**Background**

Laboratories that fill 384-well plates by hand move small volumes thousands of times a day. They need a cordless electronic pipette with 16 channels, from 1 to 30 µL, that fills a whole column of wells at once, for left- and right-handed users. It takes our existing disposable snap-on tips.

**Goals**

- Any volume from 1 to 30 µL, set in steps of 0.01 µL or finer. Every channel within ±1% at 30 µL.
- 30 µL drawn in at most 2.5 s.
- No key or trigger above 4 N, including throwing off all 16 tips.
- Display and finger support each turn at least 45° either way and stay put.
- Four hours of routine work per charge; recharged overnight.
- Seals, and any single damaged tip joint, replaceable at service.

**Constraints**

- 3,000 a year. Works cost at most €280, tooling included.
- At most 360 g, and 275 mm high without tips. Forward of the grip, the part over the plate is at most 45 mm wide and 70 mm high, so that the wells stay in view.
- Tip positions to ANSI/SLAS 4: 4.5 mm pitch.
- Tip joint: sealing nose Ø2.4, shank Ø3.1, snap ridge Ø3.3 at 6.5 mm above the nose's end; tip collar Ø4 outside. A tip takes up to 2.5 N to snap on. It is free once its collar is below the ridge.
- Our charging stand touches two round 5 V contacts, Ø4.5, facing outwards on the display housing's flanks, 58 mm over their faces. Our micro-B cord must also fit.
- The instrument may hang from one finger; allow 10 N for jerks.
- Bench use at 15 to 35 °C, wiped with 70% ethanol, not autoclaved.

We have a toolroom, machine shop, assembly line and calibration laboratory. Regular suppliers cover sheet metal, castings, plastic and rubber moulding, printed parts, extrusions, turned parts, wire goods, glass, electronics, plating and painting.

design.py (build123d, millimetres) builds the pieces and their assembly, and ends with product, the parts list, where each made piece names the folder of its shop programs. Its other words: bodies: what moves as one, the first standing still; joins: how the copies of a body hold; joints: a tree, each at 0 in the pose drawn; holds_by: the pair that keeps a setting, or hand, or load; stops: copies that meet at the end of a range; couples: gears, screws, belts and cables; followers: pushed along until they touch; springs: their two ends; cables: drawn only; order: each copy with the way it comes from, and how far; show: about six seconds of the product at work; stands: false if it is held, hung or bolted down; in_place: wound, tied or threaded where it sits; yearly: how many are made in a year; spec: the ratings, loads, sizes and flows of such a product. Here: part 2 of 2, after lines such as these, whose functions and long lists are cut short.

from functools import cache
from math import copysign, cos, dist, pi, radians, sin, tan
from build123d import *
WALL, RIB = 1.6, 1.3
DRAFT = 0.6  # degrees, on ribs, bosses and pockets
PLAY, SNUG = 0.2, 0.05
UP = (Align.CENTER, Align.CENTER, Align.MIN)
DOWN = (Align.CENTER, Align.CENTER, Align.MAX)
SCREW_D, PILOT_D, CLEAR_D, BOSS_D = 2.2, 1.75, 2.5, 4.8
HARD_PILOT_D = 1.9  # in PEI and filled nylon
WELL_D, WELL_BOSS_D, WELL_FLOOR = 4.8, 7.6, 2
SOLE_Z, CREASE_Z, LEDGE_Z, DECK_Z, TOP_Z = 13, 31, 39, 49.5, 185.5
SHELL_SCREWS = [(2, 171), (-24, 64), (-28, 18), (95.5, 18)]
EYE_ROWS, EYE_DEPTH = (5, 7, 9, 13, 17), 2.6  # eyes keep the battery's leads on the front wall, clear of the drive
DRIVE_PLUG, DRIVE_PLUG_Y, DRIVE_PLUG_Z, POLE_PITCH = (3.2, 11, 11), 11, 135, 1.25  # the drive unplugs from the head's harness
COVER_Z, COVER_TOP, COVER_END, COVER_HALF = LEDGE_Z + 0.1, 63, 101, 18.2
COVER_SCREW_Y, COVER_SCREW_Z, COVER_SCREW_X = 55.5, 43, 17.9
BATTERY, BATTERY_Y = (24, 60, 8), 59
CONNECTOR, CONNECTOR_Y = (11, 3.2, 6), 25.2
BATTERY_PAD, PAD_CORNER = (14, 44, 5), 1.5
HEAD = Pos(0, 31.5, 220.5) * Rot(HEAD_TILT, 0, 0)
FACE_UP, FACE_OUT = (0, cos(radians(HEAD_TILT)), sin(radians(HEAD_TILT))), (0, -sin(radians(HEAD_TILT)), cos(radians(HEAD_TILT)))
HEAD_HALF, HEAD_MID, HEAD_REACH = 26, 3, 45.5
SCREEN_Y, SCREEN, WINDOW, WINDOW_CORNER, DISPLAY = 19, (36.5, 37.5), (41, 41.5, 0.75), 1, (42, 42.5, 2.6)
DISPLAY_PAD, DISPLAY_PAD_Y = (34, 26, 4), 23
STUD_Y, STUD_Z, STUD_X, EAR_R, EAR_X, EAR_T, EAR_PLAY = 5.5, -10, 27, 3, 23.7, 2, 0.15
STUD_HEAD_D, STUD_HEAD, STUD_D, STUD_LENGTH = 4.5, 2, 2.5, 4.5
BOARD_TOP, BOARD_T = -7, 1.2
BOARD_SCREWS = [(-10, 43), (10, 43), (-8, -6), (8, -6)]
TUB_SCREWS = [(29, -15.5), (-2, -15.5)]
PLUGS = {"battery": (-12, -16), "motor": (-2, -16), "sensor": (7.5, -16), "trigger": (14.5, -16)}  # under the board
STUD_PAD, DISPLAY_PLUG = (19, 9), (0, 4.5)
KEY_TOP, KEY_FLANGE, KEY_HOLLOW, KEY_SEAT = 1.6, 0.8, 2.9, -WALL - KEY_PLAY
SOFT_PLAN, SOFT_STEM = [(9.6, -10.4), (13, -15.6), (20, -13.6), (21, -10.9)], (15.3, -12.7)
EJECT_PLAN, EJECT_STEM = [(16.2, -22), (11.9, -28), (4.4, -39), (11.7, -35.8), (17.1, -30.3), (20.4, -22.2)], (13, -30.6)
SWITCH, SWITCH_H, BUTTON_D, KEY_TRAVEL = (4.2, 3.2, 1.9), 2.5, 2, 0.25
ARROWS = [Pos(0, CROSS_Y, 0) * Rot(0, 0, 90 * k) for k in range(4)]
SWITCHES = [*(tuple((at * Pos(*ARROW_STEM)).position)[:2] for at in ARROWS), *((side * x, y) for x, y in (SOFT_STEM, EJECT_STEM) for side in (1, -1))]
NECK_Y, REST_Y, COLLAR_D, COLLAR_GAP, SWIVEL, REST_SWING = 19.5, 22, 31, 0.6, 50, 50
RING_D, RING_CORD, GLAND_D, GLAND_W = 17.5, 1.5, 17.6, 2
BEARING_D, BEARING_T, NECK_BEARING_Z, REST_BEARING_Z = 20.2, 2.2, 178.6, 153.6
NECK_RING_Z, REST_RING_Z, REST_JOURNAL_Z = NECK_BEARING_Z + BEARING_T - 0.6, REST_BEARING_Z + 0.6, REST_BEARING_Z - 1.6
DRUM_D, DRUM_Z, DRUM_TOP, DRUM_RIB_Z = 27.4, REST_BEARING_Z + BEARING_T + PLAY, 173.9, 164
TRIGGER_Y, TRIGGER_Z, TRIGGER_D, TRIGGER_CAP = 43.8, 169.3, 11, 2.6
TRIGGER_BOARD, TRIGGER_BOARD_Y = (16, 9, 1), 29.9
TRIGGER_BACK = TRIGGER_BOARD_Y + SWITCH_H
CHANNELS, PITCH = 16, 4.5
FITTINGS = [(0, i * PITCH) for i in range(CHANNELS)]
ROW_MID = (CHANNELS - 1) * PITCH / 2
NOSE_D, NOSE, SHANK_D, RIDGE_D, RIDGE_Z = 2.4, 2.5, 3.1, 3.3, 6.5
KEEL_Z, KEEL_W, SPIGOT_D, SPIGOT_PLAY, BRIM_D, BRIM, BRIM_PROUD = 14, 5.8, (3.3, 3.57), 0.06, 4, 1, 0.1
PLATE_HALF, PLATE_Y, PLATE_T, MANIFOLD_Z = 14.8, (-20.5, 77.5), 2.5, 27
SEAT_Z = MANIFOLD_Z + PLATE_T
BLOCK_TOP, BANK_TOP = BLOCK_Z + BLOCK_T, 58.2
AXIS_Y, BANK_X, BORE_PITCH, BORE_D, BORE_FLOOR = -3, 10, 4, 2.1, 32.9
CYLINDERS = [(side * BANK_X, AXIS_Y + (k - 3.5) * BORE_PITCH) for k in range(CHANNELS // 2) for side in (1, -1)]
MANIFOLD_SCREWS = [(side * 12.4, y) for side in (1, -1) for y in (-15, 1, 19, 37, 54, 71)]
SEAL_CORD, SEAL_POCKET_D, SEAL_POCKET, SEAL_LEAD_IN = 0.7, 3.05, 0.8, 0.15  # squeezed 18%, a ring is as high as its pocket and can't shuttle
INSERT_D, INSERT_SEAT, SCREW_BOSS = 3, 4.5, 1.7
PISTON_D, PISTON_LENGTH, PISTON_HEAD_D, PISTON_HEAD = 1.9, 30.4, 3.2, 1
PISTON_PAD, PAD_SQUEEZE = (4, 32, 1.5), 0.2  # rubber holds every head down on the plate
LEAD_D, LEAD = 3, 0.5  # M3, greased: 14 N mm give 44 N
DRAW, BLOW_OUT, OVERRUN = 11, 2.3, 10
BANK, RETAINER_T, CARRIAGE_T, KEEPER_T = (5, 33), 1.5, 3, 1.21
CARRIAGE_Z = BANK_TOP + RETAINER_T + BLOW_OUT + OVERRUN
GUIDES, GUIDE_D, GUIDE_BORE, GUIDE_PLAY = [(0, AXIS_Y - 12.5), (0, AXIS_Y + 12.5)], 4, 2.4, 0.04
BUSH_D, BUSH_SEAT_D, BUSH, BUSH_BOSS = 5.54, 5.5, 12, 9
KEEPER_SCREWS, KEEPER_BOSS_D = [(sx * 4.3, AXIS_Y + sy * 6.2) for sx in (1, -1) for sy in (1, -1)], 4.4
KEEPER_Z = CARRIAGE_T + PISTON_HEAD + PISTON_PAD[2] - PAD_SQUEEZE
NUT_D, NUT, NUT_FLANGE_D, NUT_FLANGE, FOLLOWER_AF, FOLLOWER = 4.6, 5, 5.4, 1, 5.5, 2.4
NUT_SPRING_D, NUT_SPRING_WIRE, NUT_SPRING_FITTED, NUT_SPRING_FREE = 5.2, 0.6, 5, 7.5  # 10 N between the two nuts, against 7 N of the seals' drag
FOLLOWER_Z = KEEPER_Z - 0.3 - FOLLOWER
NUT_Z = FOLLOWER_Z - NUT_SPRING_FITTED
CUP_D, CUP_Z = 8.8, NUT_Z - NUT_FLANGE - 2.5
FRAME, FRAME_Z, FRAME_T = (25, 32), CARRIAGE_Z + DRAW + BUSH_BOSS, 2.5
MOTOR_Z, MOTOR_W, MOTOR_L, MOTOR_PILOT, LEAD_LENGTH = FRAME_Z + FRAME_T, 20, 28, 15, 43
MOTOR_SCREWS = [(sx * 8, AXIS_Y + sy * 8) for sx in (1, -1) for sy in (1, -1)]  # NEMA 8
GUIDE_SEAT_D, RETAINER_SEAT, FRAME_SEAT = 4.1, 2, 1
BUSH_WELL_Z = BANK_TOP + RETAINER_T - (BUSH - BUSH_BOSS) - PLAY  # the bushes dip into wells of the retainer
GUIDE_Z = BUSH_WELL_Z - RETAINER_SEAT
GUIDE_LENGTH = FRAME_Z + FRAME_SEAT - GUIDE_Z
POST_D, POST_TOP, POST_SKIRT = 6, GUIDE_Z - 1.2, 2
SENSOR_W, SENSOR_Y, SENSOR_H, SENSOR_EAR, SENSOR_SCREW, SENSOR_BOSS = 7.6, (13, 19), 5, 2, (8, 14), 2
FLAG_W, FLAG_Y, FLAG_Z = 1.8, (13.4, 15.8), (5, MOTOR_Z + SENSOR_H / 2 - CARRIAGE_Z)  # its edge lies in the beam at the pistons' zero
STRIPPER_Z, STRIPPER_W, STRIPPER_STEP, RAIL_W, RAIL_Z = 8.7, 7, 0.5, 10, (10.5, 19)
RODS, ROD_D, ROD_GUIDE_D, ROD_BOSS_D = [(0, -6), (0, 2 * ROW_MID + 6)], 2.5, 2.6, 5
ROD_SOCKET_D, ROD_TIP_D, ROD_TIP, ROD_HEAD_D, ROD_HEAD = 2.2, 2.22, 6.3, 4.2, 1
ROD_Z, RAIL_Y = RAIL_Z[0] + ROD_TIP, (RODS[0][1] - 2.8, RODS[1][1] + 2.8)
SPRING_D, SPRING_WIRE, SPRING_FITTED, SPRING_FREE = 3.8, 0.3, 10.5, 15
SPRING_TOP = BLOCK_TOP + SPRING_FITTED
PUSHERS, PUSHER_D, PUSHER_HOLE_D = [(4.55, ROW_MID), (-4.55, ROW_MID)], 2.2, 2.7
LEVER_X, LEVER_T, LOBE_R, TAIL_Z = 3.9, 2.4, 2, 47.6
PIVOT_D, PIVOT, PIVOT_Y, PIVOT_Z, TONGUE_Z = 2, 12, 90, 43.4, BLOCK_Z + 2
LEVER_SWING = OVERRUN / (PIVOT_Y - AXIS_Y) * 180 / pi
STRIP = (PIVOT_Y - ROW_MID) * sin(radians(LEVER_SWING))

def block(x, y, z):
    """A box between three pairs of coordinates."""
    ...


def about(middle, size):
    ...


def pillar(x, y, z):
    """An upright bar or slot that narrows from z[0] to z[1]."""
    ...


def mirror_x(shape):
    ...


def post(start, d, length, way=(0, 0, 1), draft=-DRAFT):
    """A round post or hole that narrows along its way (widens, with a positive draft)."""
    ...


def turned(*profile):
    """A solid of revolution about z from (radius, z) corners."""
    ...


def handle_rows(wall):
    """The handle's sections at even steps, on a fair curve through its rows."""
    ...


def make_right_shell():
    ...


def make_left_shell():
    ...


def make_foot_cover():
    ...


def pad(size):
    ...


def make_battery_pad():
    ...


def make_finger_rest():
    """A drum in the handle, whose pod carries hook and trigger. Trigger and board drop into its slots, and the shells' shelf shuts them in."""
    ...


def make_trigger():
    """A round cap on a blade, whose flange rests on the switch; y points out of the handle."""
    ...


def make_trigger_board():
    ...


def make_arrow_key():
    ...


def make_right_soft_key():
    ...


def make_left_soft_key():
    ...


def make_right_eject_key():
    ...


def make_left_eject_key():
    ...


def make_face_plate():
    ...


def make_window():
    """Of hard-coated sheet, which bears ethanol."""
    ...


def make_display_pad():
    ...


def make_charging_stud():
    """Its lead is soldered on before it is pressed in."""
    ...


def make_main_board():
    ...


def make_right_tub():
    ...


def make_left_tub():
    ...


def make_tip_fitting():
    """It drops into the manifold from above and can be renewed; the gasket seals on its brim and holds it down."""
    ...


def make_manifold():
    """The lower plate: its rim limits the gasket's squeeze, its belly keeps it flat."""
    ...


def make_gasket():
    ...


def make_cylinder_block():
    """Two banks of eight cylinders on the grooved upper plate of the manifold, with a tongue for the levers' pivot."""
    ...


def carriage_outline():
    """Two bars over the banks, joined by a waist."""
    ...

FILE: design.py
def make_seal_retainer():
    """Its two bosses find the block's posts and hold the guide tubes upright; funnels lead the pistons into their seals."""
    skirt, bore = POST_TOP - POST_SKIRT - BANK_TOP, BORE_D / 2 + 0.05
    with BuildPart() as retainer:
        with BuildSketch():
            with Locations((0, AXIS_Y)):
                RectangleRounded(2 * BANK_X + BANK[0], BANK[1] + 1, 2.5)
                RectangleRounded(14, 16, 1.5, mode=Mode.SUBTRACT)
        extrude(amount=RETAINER_T)
        add([post((*p, 0), 8.4, -skirt, (0, 0, -1)) for p in GUIDES])
        with Locations(*CYLINDERS):
            add(turned((0, 0), (bore, 0), (bore, 0.8), (bore + 0.45, RETAINER_T), (0, RETAINER_T)), mode=Mode.SUBTRACT)
        for p in GUIDES:
            add([post((*p, RETAINER_T), BUSH_D + 0.45, BANK_TOP + RETAINER_T - BUSH_WELL_Z, (0, 0, -1)), post((*p, GUIDE_Z - BANK_TOP), GUIDE_SEAT_D, RETAINER_SEAT, draft=0),
                 post((*p, skirt), GUIDE_BORE, -skirt, draft=0), post((*p, skirt), POST_D + 0.1, POST_SKIRT, draft=0)], mode=Mode.SUBTRACT)
    return retainer.part


def make_piston():
    r, head = PISTON_D / 2, PISTON_HEAD_D / 2
    return turned((0, -PISTON_LENGTH), (r - 0.2, -PISTON_LENGTH), (r, 0.5 - PISTON_LENGTH), (r, -PISTON_HEAD), (head, -PISTON_HEAD), (head, -0.2), (head - 0.2, 0), (0, 0))


def make_piston_plate():
    """Its legs work the levers in line with the screw, its cup holds both nuts, and its flag breaks the sensor's beam, so it is moulded black."""
    leg = pillar((LEVER_X + 0.1, LEVER_X + LEVER_T), about(AXIS_Y, 4), (0, TAIL_Z + LOBE_R + BLOW_OUT - CARRIAGE_Z))
    with BuildPart() as plate:
        extrude(carriage_outline(), CARRIAGE_T)
        add([post((*p, 0), 8, BUSH_BOSS) for p in GUIDES])
        add([post((*p, 0), KEEPER_BOSS_D, KEEPER_Z) for p in KEEPER_SCREWS])
        add([post((0, AXIS_Y, 0), CUP_D, KEEPER_Z), post((0, AXIS_Y, 0), CUP_D, -CUP_Z, (0, 0, -1)), leg, mirror_x(leg)])
        add([pillar(about(0, FLAG_W), FLAG_Y, FLAG_Z), pillar(about(0, FLAG_W - 0.2), (GUIDES[1][1], FLAG_Y[0] + 1), (FLAG_Z[0], BUSH_BOSS - 0.5))])
        with BuildSketch(Plane.XY.offset(NUT_Z - NUT_FLANGE)), Locations((0, AXIS_Y)):
            RegularPolygon(FOLLOWER_AF / 2 + SNUG, 6, major_radius=False)
        extrude(amount=KEEPER_Z - NUT_Z + NUT_FLANGE, taper=-DRAFT, mode=Mode.SUBTRACT)
        add(post((0, AXIS_Y, CUP_Z), NUT_D - 0.04, -CUP_Z, draft=0), mode=Mode.SUBTRACT)
        add([post((*p, 0), PISTON_D + 0.3, CARRIAGE_T, draft=0) for p in CYLINDERS], mode=Mode.SUBTRACT)
        add([post((*p, KEEPER_Z), HARD_PILOT_D + 0.05, KEEPER_Z, (0, 0, -1)) for p in KEEPER_SCREWS], mode=Mode.SUBTRACT)
        add([post((*p, 0), BUSH_SEAT_D, BUSH_BOSS, draft=0) for p in GUIDES], mode=Mode.SUBTRACT)
    return plate.part


def make_piston_pad():
    return pad(PISTON_PAD)


def make_piston_keeper():
    with BuildPart() as keeper:
        with BuildSketch():
            with Locations((0, AXIS_Y)):
                RectangleRounded(2 * BANK_X + PISTON_PAD[0], PISTON_PAD[1], PAD_CORNER)
                Circle(LEAD_D / 2 + 0.5, mode=Mode.SUBTRACT)
            for _, y in GUIDES:
                with Locations((0, AXIS_Y + (y - AXIS_Y) * 1.1)):
                    RectangleRounded(14, 10.5, 2, mode=Mode.SUBTRACT)
            with Locations(*KEEPER_SCREWS):
                Circle(CLEAR_D / 2, mode=Mode.SUBTRACT)
        extrude(amount=KEEPER_T)
    return keeper.part


def make_lead_nut():
    bore, r, flange = LEAD_D / 2, NUT_D / 2, NUT_FLANGE_D / 2
    return turned((bore, -NUT), (r - 0.3, -NUT), (r, 0.3 - NUT), (r, -NUT_FLANGE), (flange, -NUT_FLANGE), (flange, 0), (bore, 0))


def coil(d, wire, length):
    with BuildPart() as spring:
        Cylinder(d / 2, length, align=UP)
        Hole(d / 2 - wire)
    return spring.part


def make_nut_spring():
    return coil(NUT_SPRING_D, NUT_SPRING_WIRE, NUT_SPRING_FITTED)


def make_guide_bush():
    bore, r = GUIDE_D / 2, BUSH_D / 2
    return turned((bore, 0), (r - 0.2, 0), (r, 0.4), (r, BUSH), (bore, BUSH))


def make_guide_tube():
    with BuildPart() as tube:
        Cylinder((GUIDE_D - GUIDE_PLAY) / 2, GUIDE_LENGTH, align=UP)
        Hole(GUIDE_BORE / 2)
    return tube.part


def make_motor_frame():
    with BuildPart() as frame:
        with BuildSketch():
            with Locations((0, AXIS_Y)):
                RectangleRounded(*FRAME, 5)
            with Locations((0, SENSOR_SCREW[1])):
                RectangleRounded(22, 12.6, 4)
            with Locations((0, AXIS_Y)):
                Circle(MOTOR_PILOT / 2 + 0.05, mode=Mode.SUBTRACT)
            with Locations((0, sum(FLAG_Y) / 2)):
                Rectangle(3, 3.6, mode=Mode.SUBTRACT)
            with Locations(*MOTOR_SCREWS, *GUIDES):
                Circle(1.1, mode=Mode.SUBTRACT)
        extrude(amount=FRAME_T)
        with BuildSketch(Plane.XY.offset(FRAME_T)), Locations((-SENSOR_W / 2, sum(SENSOR_Y) / 2)):  # a fence keeps the sensor from turning
            Rectangle(2.4, SENSOR_Y[1] - SENSOR_Y[0] + 2.3)
            with Locations((1, 0)):
                Rectangle(2.4, SENSOR_Y[1] - SENSOR_Y[0] + 0.1, mode=Mode.SUBTRACT)
        extrude(amount=1.5)
        add(post((*SENSOR_SCREW, 0), BOSS_D, SENSOR_BOSS, (0, 0, -1)))
        add(post((*SENSOR_SCREW, FRAME_T), HARD_PILOT_D + 0.05, FRAME_T + SENSOR_BOSS, (0, 0, -1)), mode=Mode.SUBTRACT)
        add([post((*p, 0), GUIDE_SEAT_D, FRAME_SEAT, draft=0) for p in GUIDES], mode=Mode.SUBTRACT)
    return frame.part


def make_stripper():
    """A channel astride the keel, pushed at its middle and guided at both ends. Its stepped underside starts four tips at a time."""
    low, top = RAIL_Z
    with BuildPart() as bar:
        with BuildSketch(Plane.XY.offset(low)), Locations((0, ROW_MID)):
            SlotCenterToCenter(2 * ROW_MID, STRIPPER_W, rotation=90)
        extrude(amount=STRIPPER_Z - low)
        for k in (1, 2, 3):
            add(block(about(0, RAIL_W), about(ROW_MID, (CHANNELS - 4 * k) * PITCH), (STRIPPER_Z, STRIPPER_Z + k * STRIPPER_STEP)), mode=Mode.SUBTRACT)
        add(pillar(about(0, RAIL_W), RAIL_Y, RAIL_Z))
        add(pillar(about(0, KEEL_W + 1.1), (RAIL_Y[0] - 1, RAIL_Y[1] + 1), (top, KEEL_Z)), mode=Mode.SUBTRACT)
        add([post((*p, KEEL_Z), ROD_BOSS_D, ROD_Z - KEEL_Z) for p in RODS])
        add([post((*p, PIVOT_Z - LOBE_R), PUSHER_D, PIVOT_Z - LOBE_R - low, (0, 0, -1), DRAFT) for p in PUSHERS])
        add([post((*p, STRIPPER_Z), RIDGE_D + 0.3, KEEL_Z - STRIPPER_Z, draft=DRAFT) for p in FITTINGS], mode=Mode.SUBTRACT)
        add([post((*p, low), ROD_SOCKET_D, ROD_TIP, draft=0) for p in RODS], mode=Mode.SUBTRACT)
    return bar.part


def make_ejector_rod():
    tip, r, head, seat = ROD_TIP_D / 2, ROD_D / 2, ROD_HEAD_D / 2, SPRING_TOP - ROD_Z
    return turned((0, -ROD_TIP), (tip - 0.2, -ROD_TIP), (tip, 0.3 - ROD_TIP), (tip, 0), (r, 0), (r, seat), (head, seat), (head, seat + ROD_HEAD), (0, seat + ROD_HEAD))


def make_ejector_spring():
    return coil(SPRING_D, SPRING_WIRE, SPRING_FITTED)


def make_ejector_lever():
    """One lobe lies under a leg of the piston plate, the other on a pusher of the stripper; its heel stands on the block's tongue at rest."""
    with BuildPart() as lever:
        with BuildSketch(Plane.YZ):
            Polygon((AXIS_Y, TAIL_Z - LOBE_R), (ROW_MID, PIVOT_Z - 1.6), (PIVOT_Y, PIVOT_Z - 2), (PIVOT_Y, PIVOT_Z + 2), (ROW_MID + 10, PIVOT_Z + 4), (ROW_MID - 15, PIVOT_Z + 4),
                    (AXIS_Y, TAIL_Z + 1), align=None)
            Polygon((PIVOT_Y - 2, PIVOT_Z), (PIVOT_Y + 1, TONGUE_Z + 1), (PIVOT_Y + 2.5, TONGUE_Z), (PIVOT_Y + 3.5, TONGUE_Z), (PIVOT_Y + 2.8, PIVOT_Z), align=None)
            with Locations((AXIS_Y, TAIL_Z), (ROW_MID, PIVOT_Z)):
                Circle(LOBE_R)
            with Locations((PIVOT_Y, PIVOT_Z)):
                Circle(3)
                Circle(PIVOT_D / 2 + 0.1, mode=Mode.SUBTRACT)
        extrude(amount=LEVER_T)
    return lever.part


# ---------------------------------------------------------------- bought parts

def screw(d, length, head_d, head, socket=False):
    r, h = d / 2, head_d / 2
    with BuildPart() as part:
        add(turned((0, -length), (0.7 * r if socket else 0.2, -length), (r, (0.3 if socket else 1.7) - length), (r, 0), (h, 0), (h, 0.6 * head), (h - (0.15 if socket else 0.7), head), (0, head)))
        with BuildSketch(Plane.XY.offset(head)):
            if socket:
                RegularPolygon(0.75, 6, major_radius=False)
            else:
                Rectangle(2.2, 0.5)
                Rectangle(0.5, 2.2)
        extrude(amount=-1, mode=Mode.SUBTRACT)
    return part.part


def tapping_screw(length):
    return screw(SCREW_D, length, 4.2, 1.8)


def make_cover_screw():
    with BuildPart() as part:
        add(turned((0, -7), (0.6, -7), (1, -6.3), (1, -1), (1.9, -0.1), (1.9, 0), (0, 0)))
        Box(2.2, 0.45, 1.4, mode=Mode.SUBTRACT)
        Box(0.45, 2.2, 1.4, mode=Mode.SUBTRACT)
    return part.part


def o_ring(bore, cord):
    with BuildPart() as ring:
        Torus((bore + cord) / 2, cord / 2)
    return ring.part


def make_insert():
    return turned((1, -4), (INSERT_D / 2, -4), (INSERT_D / 2, 0), (1, 0))


def make_follower_nut():
    with BuildPart() as nut:
        with BuildSketch():
            RegularPolygon(FOLLOWER_AF / 2, 6, major_radius=False)
            Circle(LEAD_D / 2, mode=Mode.SUBTRACT)
        extrude(amount=FOLLOWER)
    return nut.part


def make_pivot_pin():
    return post((0, 0, 0), PIVOT_D, PIVOT, draft=0)


def make_battery():
    with BuildPart() as pack:
        Box(*BATTERY, align=UP)
        fillet(pack.edges().filter_by(Axis.Y), 2)
    return pack.part


def make_battery_connector():
    with BuildPart() as pair:
        Box(*CONNECTOR, align=UP)
    return pair.part


def make_drive_connector():
    with BuildPart() as pair:
        Box(*DRIVE_PLUG)
    return pair.part


def make_display():
    with BuildPart() as display:
        Box(*DISPLAY, align=DOWN)
    return display.part


def make_switch_body():
    with BuildPart() as body:
        Box(*SWITCH, align=UP)
        with Locations((0, 0, SWITCH[2])):
            Hole(BUTTON_D / 2 + 0.05, 0.6 + KEY_TRAVEL)
    return body.part


def make_switch_button():
    return post((0, 0, SWITCH[2] - 0.6), BUTTON_D, SWITCH_H - SWITCH[2] + 0.6, draft=0)


def make_motor():
    with BuildPart() as motor:
        Box(MOTOR_W, MOTOR_W, MOTOR_L, align=UP)
        chamfer(motor.edges().filter_by(Axis.Z), 1.8)
        Cylinder(MOTOR_PILOT / 2, 1.5, align=DOWN)
        add(post((0, 0, -1.5), 4.06, 20, draft=0), mode=Mode.SUBTRACT)
        add([post((x, y - AXIS_Y, 0), 2, 3.5, draft=0) for x, y in MOTOR_SCREWS], mode=Mode.SUBTRACT)
    return motor.part


def make_lead_screw():
    return turned((0, -LEAD_LENGTH), (LEAD_D / 2, -LEAD_LENGTH), (LEAD_D / 2, -1.5), (2, -1.5), (2, 18.5), (0, 18.5))


def make_home_sensor():
    with BuildPart() as fork:
        add(block(about(0, SENSOR_W), SENSOR_Y, (0, SENSOR_H)))
        add(block((3, SENSOR_SCREW[0] + 2.3), about(SENSOR_SCREW[1], 4.6), (0, SENSOR_EAR)))
        add(block((-1.5, 1.5), (SENSOR_Y[0], SENSOR_Y[1] - 1.8), (0, SENSOR_H)), mode=Mode.SUBTRACT)
        with Locations(SENSOR_SCREW):
            Hole(CLEAR_D / 2)
    return fork.part


if __name__ == "__main__":
    FLIP, RIGHT, LEFT = Rot(180, 0, 0), Rot(0, 90, 0), Rot(0, -90, 0)
    FORWARD = Rot(-90, 0, 0)
    HEADS_Z = CARRIAGE_Z + CARRIAGE_T + PISTON_HEAD
    TRIGGER_SWITCH = Pos(0, TRIGGER_BOARD_Y, TRIGGER_Z) * FORWARD
    switch_places = [*(HEAD * Pos(*p, BOARD_TOP) for p in SWITCHES), TRIGGER_SWITCH]
    long_screw, short_screw = map(tapping_screw, (9.5, 6.5))
    tie_screw, motor_screw, cover_screw = screw(2, 45, 3.8, 2, True), screw(2, 5, 3.8, 2, True), make_cover_screw()
    fitting, piston, seal, ring, insert = make_tip_fitting(), make_piston(), o_ring(PISTON_D, SEAL_CORD), o_ring(RING_D, RING_CORD), make_insert()
    arrow, stud, switch, button = make_arrow_key(), make_charging_stud(), make_switch_body(), make_switch_button()
    tube, bush, rod, spring = make_guide_tube(), make_guide_bush(), make_ejector_rod(), make_ejector_spring()
    lever, piston_pad = make_ejector_lever(), make_piston_pad()
    assembly = Compound(children=[
        Location() * make_left_shell(),  # Left shell-1
        Location() * make_right_shell(),  # Right shell-1
        *[Pos(WELL_FLOOR, *p) * RIGHT * long_screw for p in SHELL_SCREWS],  # Shell screw
        Location() * make_foot_cover(),  # Foot cover-1
        *[Pos(side * COVER_SCREW_X, COVER_SCREW_Y, COVER_SCREW_Z) * way * cover_screw for side, way in ((1, RIGHT), (-1, LEFT))],  # Cover screw
        Pos(0, BATTERY_Y, DECK_Z + 0.3) * make_battery(),  # Battery-1
        Pos(0, CONNECTOR_Y, DECK_Z + 0.3) * make_battery_connector(),  # Battery connector-1
        Pos(0, BATTERY_Y, COVER_TOP - WALL - BATTERY_PAD[2] + 0.7) * make_battery_pad(),  # Battery pad-1
        Pos(0, DRIVE_PLUG_Y, DRIVE_PLUG_Z) * make_drive_connector(),  # Drive connector-1
        Location() * make_finger_rest(),  # Finger rest-1
        *[Pos(0, *p) * ring for p in ((NECK_Y, NECK_RING_Z), (REST_Y, REST_RING_Z))],  # Friction ring
        Pos(0, TRIGGER_BACK, TRIGGER_Z) * make_trigger(),  # Trigger-1
        TRIGGER_SWITCH * Pos(0, 0, -TRIGGER_BOARD[2]) * make_trigger_board(),  # Trigger board-1
        HEAD * make_right_tub(),  # Right tub-1
        HEAD * make_left_tub(),  # Left tub-1
        *[HEAD * Pos(-WELL_FLOOR, *p) * LEFT * long_screw for p in TUB_SCREWS],  # Tub screw
        HEAD * make_face_plate(),  # Face plate-1
        HEAD * Pos(0, SCREEN_Y, -WINDOW[2]) * make_window(),  # Window-1
        HEAD * Pos(0, SCREEN_Y, -WALL) * make_display(),  # Display-1
        HEAD * Pos(0, DISPLAY_PAD_Y, BOARD_TOP - 0.6) * make_display_pad(),  # Display pad-1
        *[HEAD * at * arrow for at in ARROWS],  # Arrow key
        HEAD * make_right_soft_key(),  # Right soft key-1
        HEAD * make_left_soft_key(),  # Left soft key-1
        HEAD * make_right_eject_key(),  # Right eject key-1
        HEAD * make_left_eject_key(),  # Left eject key-1
        *[HEAD * Pos(side * STUD_X, STUD_Y, STUD_Z) * way * stud for side, way in ((1, RIGHT), (-1, LEFT))],  # Charging stud
        HEAD * Pos(0, 0, BOARD_TOP) * Rot(0, 180, 0) * make_main_board(),  # Main board-1
        *[HEAD * Pos(*p, BOARD_TOP - BOARD_T) * FLIP * short_screw for p in BOARD_SCREWS],  # Board screw
        *[at * switch for at in switch_places],  # Switch body
        *[at * button for at in switch_places],  # Switch button
        Location() * make_manifold(),  # Manifold-1
        *[Pos(*p) * fitting for p in FITTINGS],  # Tip fitting
        Pos(0, 0, SEAT_Z) * make_gasket(),  # Gasket-1
        Location() * make_cylinder_block(),  # Cylinder block-1
        *[Pos(*p, MANIFOLD_Z) * FLIP * long_screw for p in MANIFOLD_SCREWS],  # Manifold screw
        *[Pos(*p, POST_TOP) * insert for p in GUIDES],  # Insert
        *[Pos(*p, BANK_TOP - SEAL_POCKET / 2) * seal for p in CYLINDERS],  # Piston seal
        Pos(0, 0, BANK_TOP) * make_seal_retainer(),  # Seal retainer-1
        *[Pos(*p, GUIDE_Z) * tube for p in GUIDES],  # Guide tube
        Pos(0, 0, CARRIAGE_Z) * make_piston_plate(),  # Piston plate-1
        *[Pos(*p, CARRIAGE_Z + BUSH_BOSS - BUSH) * bush for p in GUIDES],  # Guide bush
        Pos(0, AXIS_Y, CARRIAGE_Z + NUT_Z) * make_lead_nut(),  # Lead nut-1
        Pos(0, AXIS_Y, CARRIAGE_Z + NUT_Z) * make_nut_spring(),  # Nut spring-1
        Pos(0, AXIS_Y, CARRIAGE_Z + FOLLOWER_Z) * make_follower_nut(),  # Follower nut-1
        *[Pos(*p, HEADS_Z) * piston for p in CYLINDERS],  # Piston
        *[Pos(side * BANK_X, AXIS_Y, HEADS_Z - PAD_SQUEEZE) * piston_pad for side in (1, -1)],  # Piston pad
        Pos(0, 0, CARRIAGE_Z + KEEPER_Z) * make_piston_keeper(),  # Piston keeper-1
        *[Pos(*p, CARRIAGE_Z + KEEPER_Z + KEEPER_T) * short_screw for p in KEEPER_SCREWS],  # Keeper screw
        Pos(0, 0, FRAME_Z) * make_motor_frame(),  # Motor frame-1
        *[Pos(*p, MOTOR_Z) * tie_screw for p in GUIDES],  # Tie screw
        Pos(0, AXIS_Y, MOTOR_Z) * make_motor(),  # Stepper motor-1
        Pos(0, AXIS_Y, MOTOR_Z) * make_lead_screw(),  # Lead screw-1
        *[Pos(*p, FRAME_Z) * FLIP * motor_screw for p in MOTOR_SCREWS],  # Motor screw
        Pos(0, 0, MOTOR_Z) * make_home_sensor(),  # Home sensor-1
        Pos(*SENSOR_SCREW, MOTOR_Z + SENSOR_EAR) * short_screw,  # Sensor screw-1
        Location() * make_stripper(),  # Stripper-1
        *[Pos(*p, ROD_Z) * rod for p in RODS],  # Ejector rod
        *[Pos(*p, BLOCK_TOP) * spring for p in RODS],  # Ejector spring
        *[Pos(x, 0, 0) * lever for x in (LEVER_X, -LEVER_X - LEVER_T)],  # Ejector lever
        Pos(-PIVOT / 2, PIVOT_Y, PIVOT_Z) * RIGHT * make_pivot_pin(),  # Pivot pin-1
    ])


def copies(name, count):
    return [f"{name}-{k + 1}" for k in range(count)]


def made(name, material, finish, **more):
    return {name: {"folder": name.lower().replace(" ", "_"), "material": material, "finish": finish, **more}}


def on_head(x, y, z):
    return list((HEAD * Pos(x, y, z)).position)


def lead(d, finish, *through):
    return {"d": d, "finish": finish, "through": [[body, list(at), list(way)] for body, at, way in through]}


def harness(d, finish, plug, shift, lane, *start):
    """A lead from start up the handle, through finger rest and neck in its lane (x, y), to its plug under the main board."""
    x, y = PLUGS[plug]
    below = [] if plug == "trigger" else [("body", (lane[0], NECK_Y + lane[1], REST_BEARING_Z - 3), ABOVE)]
    return lead(d, finish, *start, *below, ("body", (lane[0], NECK_Y + lane[1], NECK_BEARING_Z - 1), ABOVE),
                ("head", on_head(lane[0] + (x + shift - lane[0]) / 2, y - 11, -14), FACE_UP), ("head", on_head(x + shift, y - 1, BOARD_TOP - BOARD_T - 1.5), FACE_UP))


def pole(number, end):
    """Where a lead meets the lower (-1) or upper (1) end of the drive's connector."""
    return "body", (0, DRIVE_PLUG_Y + number * POLE_PITCH, DRIVE_PLUG_Z + end * DRIVE_PLUG[2] / 2), ABOVE


GREY, KEY_GREY, VIOLET, BLACK, AMBER = "#d0d0d0 plastic", "#9f9aa2 plastic", "#6b37a6 plastic", "#101012 plastic", "#c99540 plastic"
FACE_IN = [-v for v in FACE_OUT]
KEYS = dict(zip(("up", "left", "down", "right", "right soft", "left soft", "right eject", "left eject"),
                (*copies("Arrow key", 4), "Right soft key-1", "Left soft key-1", "Right eject key-1", "Left eject key-1")))
SWITCH_NAME = "tactile switch 4.2 x 3.2 x 2.5, surface mount, 2.5 N"
MOTOR_NAME = "lead screw stepper motor NEMA 8, 20 x 20 x 28, M3 x 0.5 screw, 1.8 deg, 5.4 ohm, 2.7 V 0.5 A, 18 N mm"
TURN = 360 / LEAD  # degrees of the screw to a millimetre of the pistons
LOWEST = -BLOW_OUT - OVERRUN
CARRIAGE = ["Piston plate-1", "Lead nut-1", "Nut spring-1", "Follower nut-1", "Piston keeper-1", *copies("Piston pad", 2), *copies("Guide bush", 2),
            *copies("Piston", CHANNELS), *copies("Keeper screw", 4)]
SHELLS = ["Right shell-1", "Left shell-1"]
LEVERS = {"right lever": "Ejector lever-1", "left lever": "Ejector lever-2"}
ABOVE, BELOW = [0, 0, 1], [0, 0, -1]
CELL_LEADS = [(k, DECK_Z + 4.6 + k, colour) for k, colour in ((-1, "yellow rubber"), (0, "black rubber"), (1, "red rubber"))]
MOTOR_LEADS = [(-1.5, "red rubber"), (-0.5, "blue rubber"), (0.5, "green rubber"), (1.5, "black rubber")]
SENSOR_LEADS = [(-1, "black rubber"), (0, "white rubber"), (1, "red rubber")]
EYES = [(front - EYE_DEPTH, z) for z, _, front, _ in (handle_rows(0)[k] for k in EYE_ROWS)]


def put(names, way=None, travel=15):
    names = [names] if isinstance(names, str) else names
    return {"put": names, "from": way, "travel": travel} if way else {"put": names}


def press(joint, cap, at, hold):
    return {"act": "key press", "joint": joint, "from": 0, "to": KEY_TRAVEL, "grip": cap, "at": at, "hold": hold, "by": ["snap dome of the bought switch"],
            "curve": [[0, 0.5], [0.15, 2.5], [0.22, 1.4], [KEY_TRAVEL, 2.8]], "source": "worked"}


product = {
    "name": "Electronic 16-channel pipette, 1 to 30 uL",
    "yearly": 3000,
    "stands": False,
    "pieces": {
        **made("Left shell", "ABS", GREY), **made("Right shell", "ABS", GREY), **made("Foot cover", "ABS", GREY),
        **made("Left tub", "ABS", GREY), **made("Right tub", "ABS", GREY), **made("Finger rest", "ABS", GREY), **made("Trigger", "ABS", KEY_GREY),
        **made("Face plate", "ABS", "#0c0b0e gloss plastic"), **made("Window", "PC", "clear"),
        **made("Arrow key", "ABS", KEY_GREY), **made("Right soft key", "ABS", KEY_GREY), **made("Left soft key", "ABS", KEY_GREY),
        **made("Right eject key", "ABS", VIOLET), **made("Left eject key", "ABS", VIOLET),
        **made("Charging stud", "brass C360", "gold"), **made("Main board", "FR4", "green"), **made("Trigger board", "FR4", "green"),
        **made("Display pad", "foam", "black foam"), **made("Battery pad", "foam", "black foam"),
        **made("Tip fitting", "PVDF", BLACK), **made("Manifold", "PP-GF30", BLACK), **made("Gasket", "silicone", "#c4553a rubber"),
        **made("Cylinder block", "PEI", AMBER), **made("Seal retainer", "PEI", AMBER), **made("Piston plate", "PEI", BLACK),
        **made("Piston", "stainless steel 316", "polished stainless"), **made("Piston keeper", "aluminium 5052-H32", "aluminium"),
        **made("Lead nut", "brass C360", "brass", threads=[{"male": False, "d": LEAD_D, "pitch": LEAD, "from": [0, 0, 0], "to": [0, 0, -NUT]}]),
        **made("Guide bush", "brass C360", "brass"), **made("Guide tube", "stainless steel 304", "polished stainless"),
        **made("Motor frame", "PA6-GF30", BLACK), **made("Ejector lever", "PA6-GF30", BLACK), **made("Stripper", "PP-GF30", BLACK),
        **made("Piston pad", "rubber EPDM", "black rubber"), **made("Ejector rod", "stainless steel 304", "stainless"),
        **made("Ejector spring", "stainless steel 304", "stainless"), **made("Nut spring", "stainless steel 304", "stainless"),
        "Shell screw": {"bought": "TAPPING 2.2x9.5"}, "Tub screw": {"bought": "TAPPING 2.2x9.5"}, "Manifold screw": {"bought": "TAPPING 2.2x9.5"},
        "Board screw": {"bought": "TAPPING 2.2x6.5"}, "Keeper screw": {"bought": "TAPPING 2.2x6.5"}, "Sensor screw": {"bought": "TAPPING 2.2x6.5"},
        "Tie screw": {"bought": "ISO4762 M2x45"}, "Motor screw": {"bought": "ISO4762 M2x5"},  # both with a nylon locking patch
        "Insert": {"bought": "INSERT M2x4"}, "Pivot pin": {"bought": "ISO2338 2x12"}, "Follower nut": {"bought": "ISO4032 M3", "material": "brass C360", "finish": "brass"},
        "Cover screw": {"bought": "countersunk thread-forming screw 2 x 7, cross recess", "material": "stainless steel 304", "finish": "stainless",
                        "threads": [{"male": True, "d": 2, "pitch": -0.9, "from": [0, 0, -1], "to": [0, 0, -7]}]},
        "Piston seal": {"bought": "ORING 1.9x0.7", "material": "rubber EPDM"}, "Friction ring": {"bought": "ORING 17.5x1.5", "material": "rubber EPDM"},
        "Battery": {"bought": "lithium-ion battery pack 3.7 V 1280 mAh with protection and thermistor, 8 x 24 x 60", "finish": "blue plastic", "grams": 25},
        "Battery connector": {"bought": "wire-to-wire plug and socket, 1.25 mm, 3 poles, 1 A", "material": "pa6", "finish": "white plastic", "grams": 0.3},  # drawn mated, as one
        "Drive connector": {"bought": "wire-to-wire plug and socket, 1.25 mm, 7 poles, 1 A", "material": "pa6", "finish": "white plastic", "grams": 0.5},  # likewise
        "Display": {"bought": "colour TFT display 2.2 inch, SPI, backlit, 3.3 V 0.15 W", "finish": "#d8d2e4 plastic", "material": "glass", "grams": 9},
        "Switch body": {"bought": SWITCH_NAME, "material": "pa6", "finish": "black plastic", "grams": 0.06},
        "Switch button": {"bought": SWITCH_NAME, "material": "pom", "finish": "grey plastic", "grams": 0.01},
        "Stepper motor": {"bought": MOTOR_NAME, "material": "steel", "finish": "black paint", "grams": 50,
                          "threads": [{"male": False, "d": 2, "pitch": 0.4, "from": [x, y - AXIS_Y, 0], "to": [x, y - AXIS_Y, 3.5]} for x, y in MOTOR_SCREWS]},
        "Lead screw": {"bought": MOTOR_NAME, "material": "stainless steel 304", "finish": "stainless", "grams": 4,
                       "threads": [{"male": True, "d": LEAD_D, "pitch": LEAD, "from": [0, 0, -1.5], "to": [0, 0, -LEAD_LENGTH]}]},
        "Home sensor": {"bought": "optical fork sensor, 3 mm slot, 3.3 V, with leads", "finish": "black plastic", "material": "PC", "grams": 0.6},
    },
    "bodies": {
        "body": ["Left shell-1"],
        "head": ["Right tub-1", "Left tub-1", "Face plate-1", "Window-1", "Display-1", "Display pad-1", "Main board-1", "Friction ring-1", *copies("Tub screw", 2),
                 *copies("Charging stud", 2), *copies("Board screw", 4), *copies("Switch body", 8)],
        **{f"{name} key": [cap, f"Switch button-{k + 1}"] for k, (name, cap) in enumerate(KEYS.items())},  # a cap only bears on its button
        "trigger": ["Trigger-1", "Switch button-9"], "finger rest": ["Finger rest-1", "Friction ring-2", "Trigger board-1", "Switch body-9"], "rotor": ["Lead screw-1"], "carriage": CARRIAGE,
        **{name: [copy] for name, copy in LEVERS.items()}, "stripper": ["Stripper-1", *copies("Ejector rod", 2)],
    },
    "joins": [
        *([c, "Piston keeper-1", "glue"] for c in copies("Piston pad", 2)), *([c, "Cylinder block-1", "press"] for c in copies("Insert", 2)),  # the inserts are set with heat
        *([c, "Piston plate-1", "press"] for c in (*copies("Guide bush", 2), "Lead nut-1")), *([c, "Stripper-1", "press"] for c in copies("Ejector rod", 2)),
        *([c, "Face plate-1", "press"] for c in copies("Charging stud", 2)), *([c, "Main board-1", "solder"] for c in copies("Switch body", 8)),
        ["Switch body-9", "Trigger board-1", "solder"], ["Window-1", "Face plate-1", "glue"], ["Display-1", "Display pad-1", "glue"], ["Battery pad-1", "Foot cover-1", "glue"],
    ],
    "joints": [
        {"name": "swivel", "type": "hinge", "on": "body", "moves": "head", "at": [0, NECK_Y, TOP_Z], "axis": ABOVE, "range": [-SWIVEL, SWIVEL], "holds_by": ["Friction ring-1", "Right shell-1"]},
        {"name": "rest", "type": "hinge", "on": "body", "moves": "finger rest", "at": [0, REST_Y, DRUM_Z], "axis": ABOVE, "range": [-REST_SWING, REST_SWING],
         "holds_by": ["Friction ring-2", "Right shell-1"]},
        *({"name": name, "type": "slide", "on": "head", "moves": f"{name} key", "at": on_head(*p, 0), "axis": FACE_IN, "range": [0, KEY_TRAVEL]} for name, p in zip(KEYS, SWITCHES)),
        {"name": "trigger", "type": "slide", "on": "finger rest", "moves": "trigger", "at": [0, TRIGGER_Y, TRIGGER_Z], "axis": [0, -1, 0], "range": [0, KEY_TRAVEL]},
        {"name": "motor", "type": "hinge", "on": "body", "moves": "rotor", "at": [0, AXIS_Y, MOTOR_Z], "axis": BELOW, "range": [LOWEST * TURN, DRAW * TURN]},
        {"name": "pistons", "type": "slide", "on": "body", "moves": "carriage", "at": [0, AXIS_Y, CARRIAGE_Z], "axis": ABOVE, "range": [LOWEST, DRAW]},
        *({"name": name, "type": "hinge", "on": "body", "moves": name, "at": [0, PIVOT_Y, PIVOT_Z], "axis": [1, 0, 0], "range": [0, LEVER_SWING + 0.1]} for name in LEVERS),
        {"name": "strip", "type": "slide", "on": "body", "moves": "stripper", "at": [0, ROW_MID, KEEL_Z], "axis": BELOW, "range": [0, STRIP + 0.1]},
    ],
    "couples": [{"follows": "pistons", "drive": "motor", "ratio": 1 / TURN, "between": [nut, "Lead screw-1"]} for nut in ("Lead nut-1", "Follower nut-1")],
    "followers": [*({"joint": name, "between": [copy, "Piston plate-1"], "toward": -1} for name, copy in LEVERS.items()),
                  {"joint": "strip", "between": ["Stripper-1", "Ejector lever-1"], "toward": -1}],

    "stops": [{"joint": "swivel", "at": SWIVEL, "between": ["Left tub-1", "Left shell-1"]}, {"joint": "swivel", "at": -SWIVEL, "between": ["Right tub-1", "Right shell-1"]},
              {"joint": "rest", "at": REST_SWING, "between": ["Finger rest-1", "Left shell-1"]}, {"joint": "rest", "at": -REST_SWING, "between": ["Finger rest-1", "Right shell-1"]},
              {"joint": "pistons", "at": DRAW, "between": ["Piston plate-1", "Motor frame-1"]}, {"joint": "pistons", "at": LOWEST, "between": ["Piston plate-1", "Seal retainer-1"]},
              {"joint": "strip", "at": 0, "between": ["Stripper-1", "Manifold-1"]}, *({"joint": name, "at": 0, "between": [copy, "Cylinder block-1"]} for name, copy in LEVERS.items())],
    "springs": [{"copy": c, "from": ["body", [*p, BLOCK_TOP]], "to": ["stripper", [*p, SPRING_TOP]]} for c, p in zip(copies("Ejector spring", 2), RODS)],
    "cables": [
        *(lead(0.9, colour, ("body", (10, BATTERY_Y - BATTERY[1] / 2, z), (0, -1, 0)), ("body", (CONNECTOR[0] / 2, CONNECTOR_Y, z), (-1, 0, 0))) for _, z, colour in CELL_LEADS),
        *(harness(0.9, colour, "battery", POLE_PITCH * k, (k - 3, 0), ("body", (-CONNECTOR[0] / 2, CONNECTOR_Y, z), (-1, 0, 0)), ("body", (k - 6, 20, z + 1), (0.5, -1, 0.2)),
                  ("body", (k, EYES[0][0] - 0.7, EYES[0][1] - 4), ABOVE), *(("body", (k, *eye), (0, 0.18, 1)) for eye in EYES)) for k, z, colour in CELL_LEADS),
        *(lead(0.8, colour, ("body", (0, AXIS_Y + 7 + k, MOTOR_Z + MOTOR_L), ABOVE), pole(k - 1.5, -1)) for k, colour in MOTOR_LEADS),
        *(lead(0.7, colour, ("body", (2.6, 15.5 + k, MOTOR_Z + SENSOR_H), ABOVE), ("body", (2.6, 15.5 + k, MOTOR_Z + MOTOR_L - 8), ABOVE), pole(k + 2, -1)) for k, colour in SENSOR_LEADS),
        *(harness(0.8, colour, "motor", POLE_PITCH * k, (k, -2), pole(k - 1.5, 1)) for k, colour in MOTOR_LEADS),
        *(harness(0.7, colour, "sensor", k, (k + 3, 0), pole(k + 2, 1)) for k, colour in SENSOR_LEADS),
        *(harness(0.7, colour, "trigger", k, (k + 2, 3), ("finger rest", (k, TRIGGER_BOARD_Y - TRIGGER_BOARD[2] - 1, TRIGGER_Z), (0, -1, 0)))
          for k, colour in ((-0.5, "black rubber"), (0.5, "white rubber"))),
        *(lead(0.8, colour, ("head", on_head(side * (STUD_X - STUD_LENGTH), STUD_Y, STUD_Z), (-side, 0, 0)), ("head", on_head(side * STUD_PAD[0], STUD_PAD[1], BOARD_TOP - BOARD_T), FACE_OUT))
          for side, colour in ((-1, "red rubber"), (1, "black rubber"))),
        lead(0.6, "#c98a2b rubber", ("head", on_head(0, -1.5, -WALL - DISPLAY[2]), FACE_IN), ("head", on_head(*DISPLAY_PLUG, BOARD_TOP + 1), FACE_UP)),  # the display's ten-way flat tail
    ],
    "order": [
        {"group": "keeper", "steps": [put("Piston keeper-1"), put(copies("Piston pad", 2), BELOW)]},
        {"group": "carriage", "steps": [put("Piston plate-1"), put(copies("Guide bush", 2), ABOVE, 30), put("Lead nut-1", ABOVE, 35), put("Nut spring-1", ABOVE, 30), put("Follower nut-1", ABOVE, 25),
                                        put(copies("Piston", CHANNELS), ABOVE, 55), put("@keeper", ABOVE, 25), put(copies("Keeper screw", 4), ABOVE, 30)]},
        {"group": "motor", "steps": [put("Motor frame-1"), put(["Stepper motor-1", "Lead screw-1"], ABOVE, 45), put(copies("Motor screw", 4), BELOW, 45),
                                     put("Home sensor-1", ABOVE, 35), put("Sensor screw-1", ABOVE, 35)]},
        {"group": "manifold", "steps": [put("Manifold-1"), put(copies("Tip fitting", CHANNELS), ABOVE, 35)]},
        {"group": "drive", "steps": [
            put("Cylinder block-1"), put(copies("Insert", 2), ABOVE), put("Gasket-1", BELOW), put("@manifold", BELOW),
            put(copies("Ejector spring", 2), ABOVE, 30), put(copies("Ejector rod", 2), ABOVE, 50),  # the rods line the two plates up
            put(copies("Manifold screw", len(MANIFOLD_SCREWS)), BELOW, 40), put("Stripper-1", BELOW, 45),
            put(list(LEVERS.values()), ABOVE, 30), put("Pivot pin-1", [1, 0, 0], 25), put(copies("Piston seal", CHANNELS), ABOVE), put("Seal retainer-1", ABOVE),
            put(copies("Guide tube", 2), ABOVE), put("@carriage", ABOVE, 55), put("@motor", ABOVE, 50), put(copies("Tie screw", 2), ABOVE, 80)]},
        {"group": "board", "steps": [put("Main board-1"), *(put([f"Switch body-{k}", f"Switch button-{k}"], FACE_OUT) for k in range(1, 9))]},
        {"group": "head", "steps": [
            put("Face plate-1"), put("Window-1", FACE_OUT), put(list(KEYS.values()), FACE_IN, 20),
            put("Display-1", FACE_IN), put("Display pad-1", FACE_IN), put("@board", FACE_IN), put(copies("Board screw", 4), FACE_IN),
            put("Charging stud-1", [1, 0, 0]), put("Charging stud-2", [-1, 0, 0]),
            put("Right tub-1", [1, 0, 0], 35), put("Left tub-1", [-1, 0, 0], 45), put(copies("Tub screw", 2), [-1, 0, 0], 50),  # the harness is plugged in first, and hangs out of the neck
            {"put": ["Friction ring-1"], "in_place": "opened"}]},  # stretched over the neck's flange
        {"group": "trigger board", "steps": [put("Trigger board-1"), put(["Switch body-9", "Switch button-9"], [0, 1, 0])]},
        {"group": "rest", "steps": [put("Finger rest-1"), put("Trigger-1", ABOVE, 20), put("@trigger board", ABOVE), {"put": ["Friction ring-2"], "in_place": "opened"}]},
        put("Left shell-1"), *(put(group, [1, 0, 0], 35) for group in ("@drive", "@rest", "@head", "Drive connector-1")),  # the harness drops through the drum to its connectors
        put("Right shell-1", [1, 0, 0], 35), put(copies("Shell screw", 4), [1, 0, 0], 35), put(["Battery-1", "Battery connector-1"], ABOVE, 10),
        {"group": "cover", "steps": [put("Foot cover-1"), put("Battery pad-1", BELOW, 30)]}, put("@cover", [0, 0.3, 1], 30),
        put("Cover screw-1", [1, 0, 0]), put("Cover screw-2", [-1, 0, 0]),
    ],
    "spec": {
        "grams": 323, "size": [58, 139, 247], "volts": 3.7, "watts": 3.3, "run_hours": 1.4,
        "mates": [["Tip fitting-1", "pitch 4.5"]], "range_c": [15, 35],
        "wetted": ["Tip fitting-1"], "meets": ["water", "ethanol"],  # only the tips touch the sample; the fittings meet its vapour and are wiped
        "work": [{"drive": "motor", "by": "motor", "out": "pistons", "travel": DRAW - LOWEST, "newtons": 30, "rated": 14}],  # stripping the tips, at the motor's slow running torque
        "loads": [{"on": "Tip fitting-8", "newtons": 2.5, "way": ABOVE}, {"on": "Manifold-1", "newtons": 40, "way": ABOVE}, {"on": "Finger rest-1", "newtons": 10, "way": ABOVE}],
        "flows": [{"of": "air", "bar": 0.05, "in": [*FITTINGS[c], 0.5], "out": [*CYLINDERS[c], BORE_FLOOR + 2], "bore": 0.5} for c in (0, CHANNELS - 1)],
        "acts": [
            {"act": "lift", "mate": "charging stand", "grip": "Right shell-1", "at": [17, 3, 115], "by": ["weight"], "curve": [[0, 0], [1, 3.1], [30, 3.1]], "source": "worked"},
            {"act": "turn the display", "joint": "swivel", "from": 0, "to": SWIVEL, "grip": "Right tub-1", "at": on_head(HEAD_HALF, 20, -9), "hold": "Right shell-1",
             "by": [["Friction ring-1", c] for c in SHELLS], "curve": [[0, 0], [1, 2.4], [3, 2], [SWIVEL - 1, 2], [SWIVEL, 2.7]], "source": "worked"},
            {"act": "turn the finger rest", "joint": "rest", "from": 0, "to": REST_SWING, "grip": "Finger rest-1", "at": [5.2, 51.8, 152.9], "hold": "Right shell-1",
             "by": [["Friction ring-2", c] for c in SHELLS], "curve": [[0, 0], [1, 3.3], [3, 2.8], [REST_SWING - 1, 2.8], [REST_SWING, 3.7]], "source": "worked"},
            press("up", "Arrow key-1", on_head(*SWITCHES[0], KEY_TOP), "Right tub-1"),
            press("right soft", "Right soft key-1", on_head(*SOFT_STEM, KEY_TOP), "Right tub-1"),
            {"act": "load 16 tips", "mate": "rack of 384-format snap tips", "grip": "Right shell-1", "at": [17, 3, 115], "by": ["tip collars snapping over the ridges", "sealing lips"],
             "curve": [[0, 0], [1, 12], [2, 32], [2.5, 18], [3, 36]], "source": "worked"},
            press("trigger", "Trigger-1", [0, TRIGGER_Y, TRIGGER_Z], "Right shell-1"),
            press("right eject", "Right eject key-1", on_head(*EJECT_STEM, KEY_TOP), "Right shell-1"),
            press("left eject", "Left eject key-1", on_head(-EJECT_STEM[0], EJECT_STEM[1], KEY_TOP), "Right shell-1"),
        ],
    },
    "show": [{"light": True, "seconds": 0.3}, {"move": {"swivel": 30, "rest": -15}, "seconds": 0.8}, {"move": {"swivel": 0, "rest": 0, "up": KEY_TRAVEL}, "seconds": 0.7},
             {"move": {"up": 0, "trigger": KEY_TRAVEL}, "seconds": 0.2}, {"move": {"trigger": 0, "motor": 10.6 * TURN}, "seconds": 1.3},
             {"move": {"motor": -2 * TURN}, "seconds": 1.3}, {"move": {"right eject": KEY_TRAVEL}, "seconds": 0.2},
             {"move": {"right eject": 0, "motor": LOWEST * TURN}, "seconds": 0.8}, {"move": {"motor": 0}, "seconds": 0.8}],
}
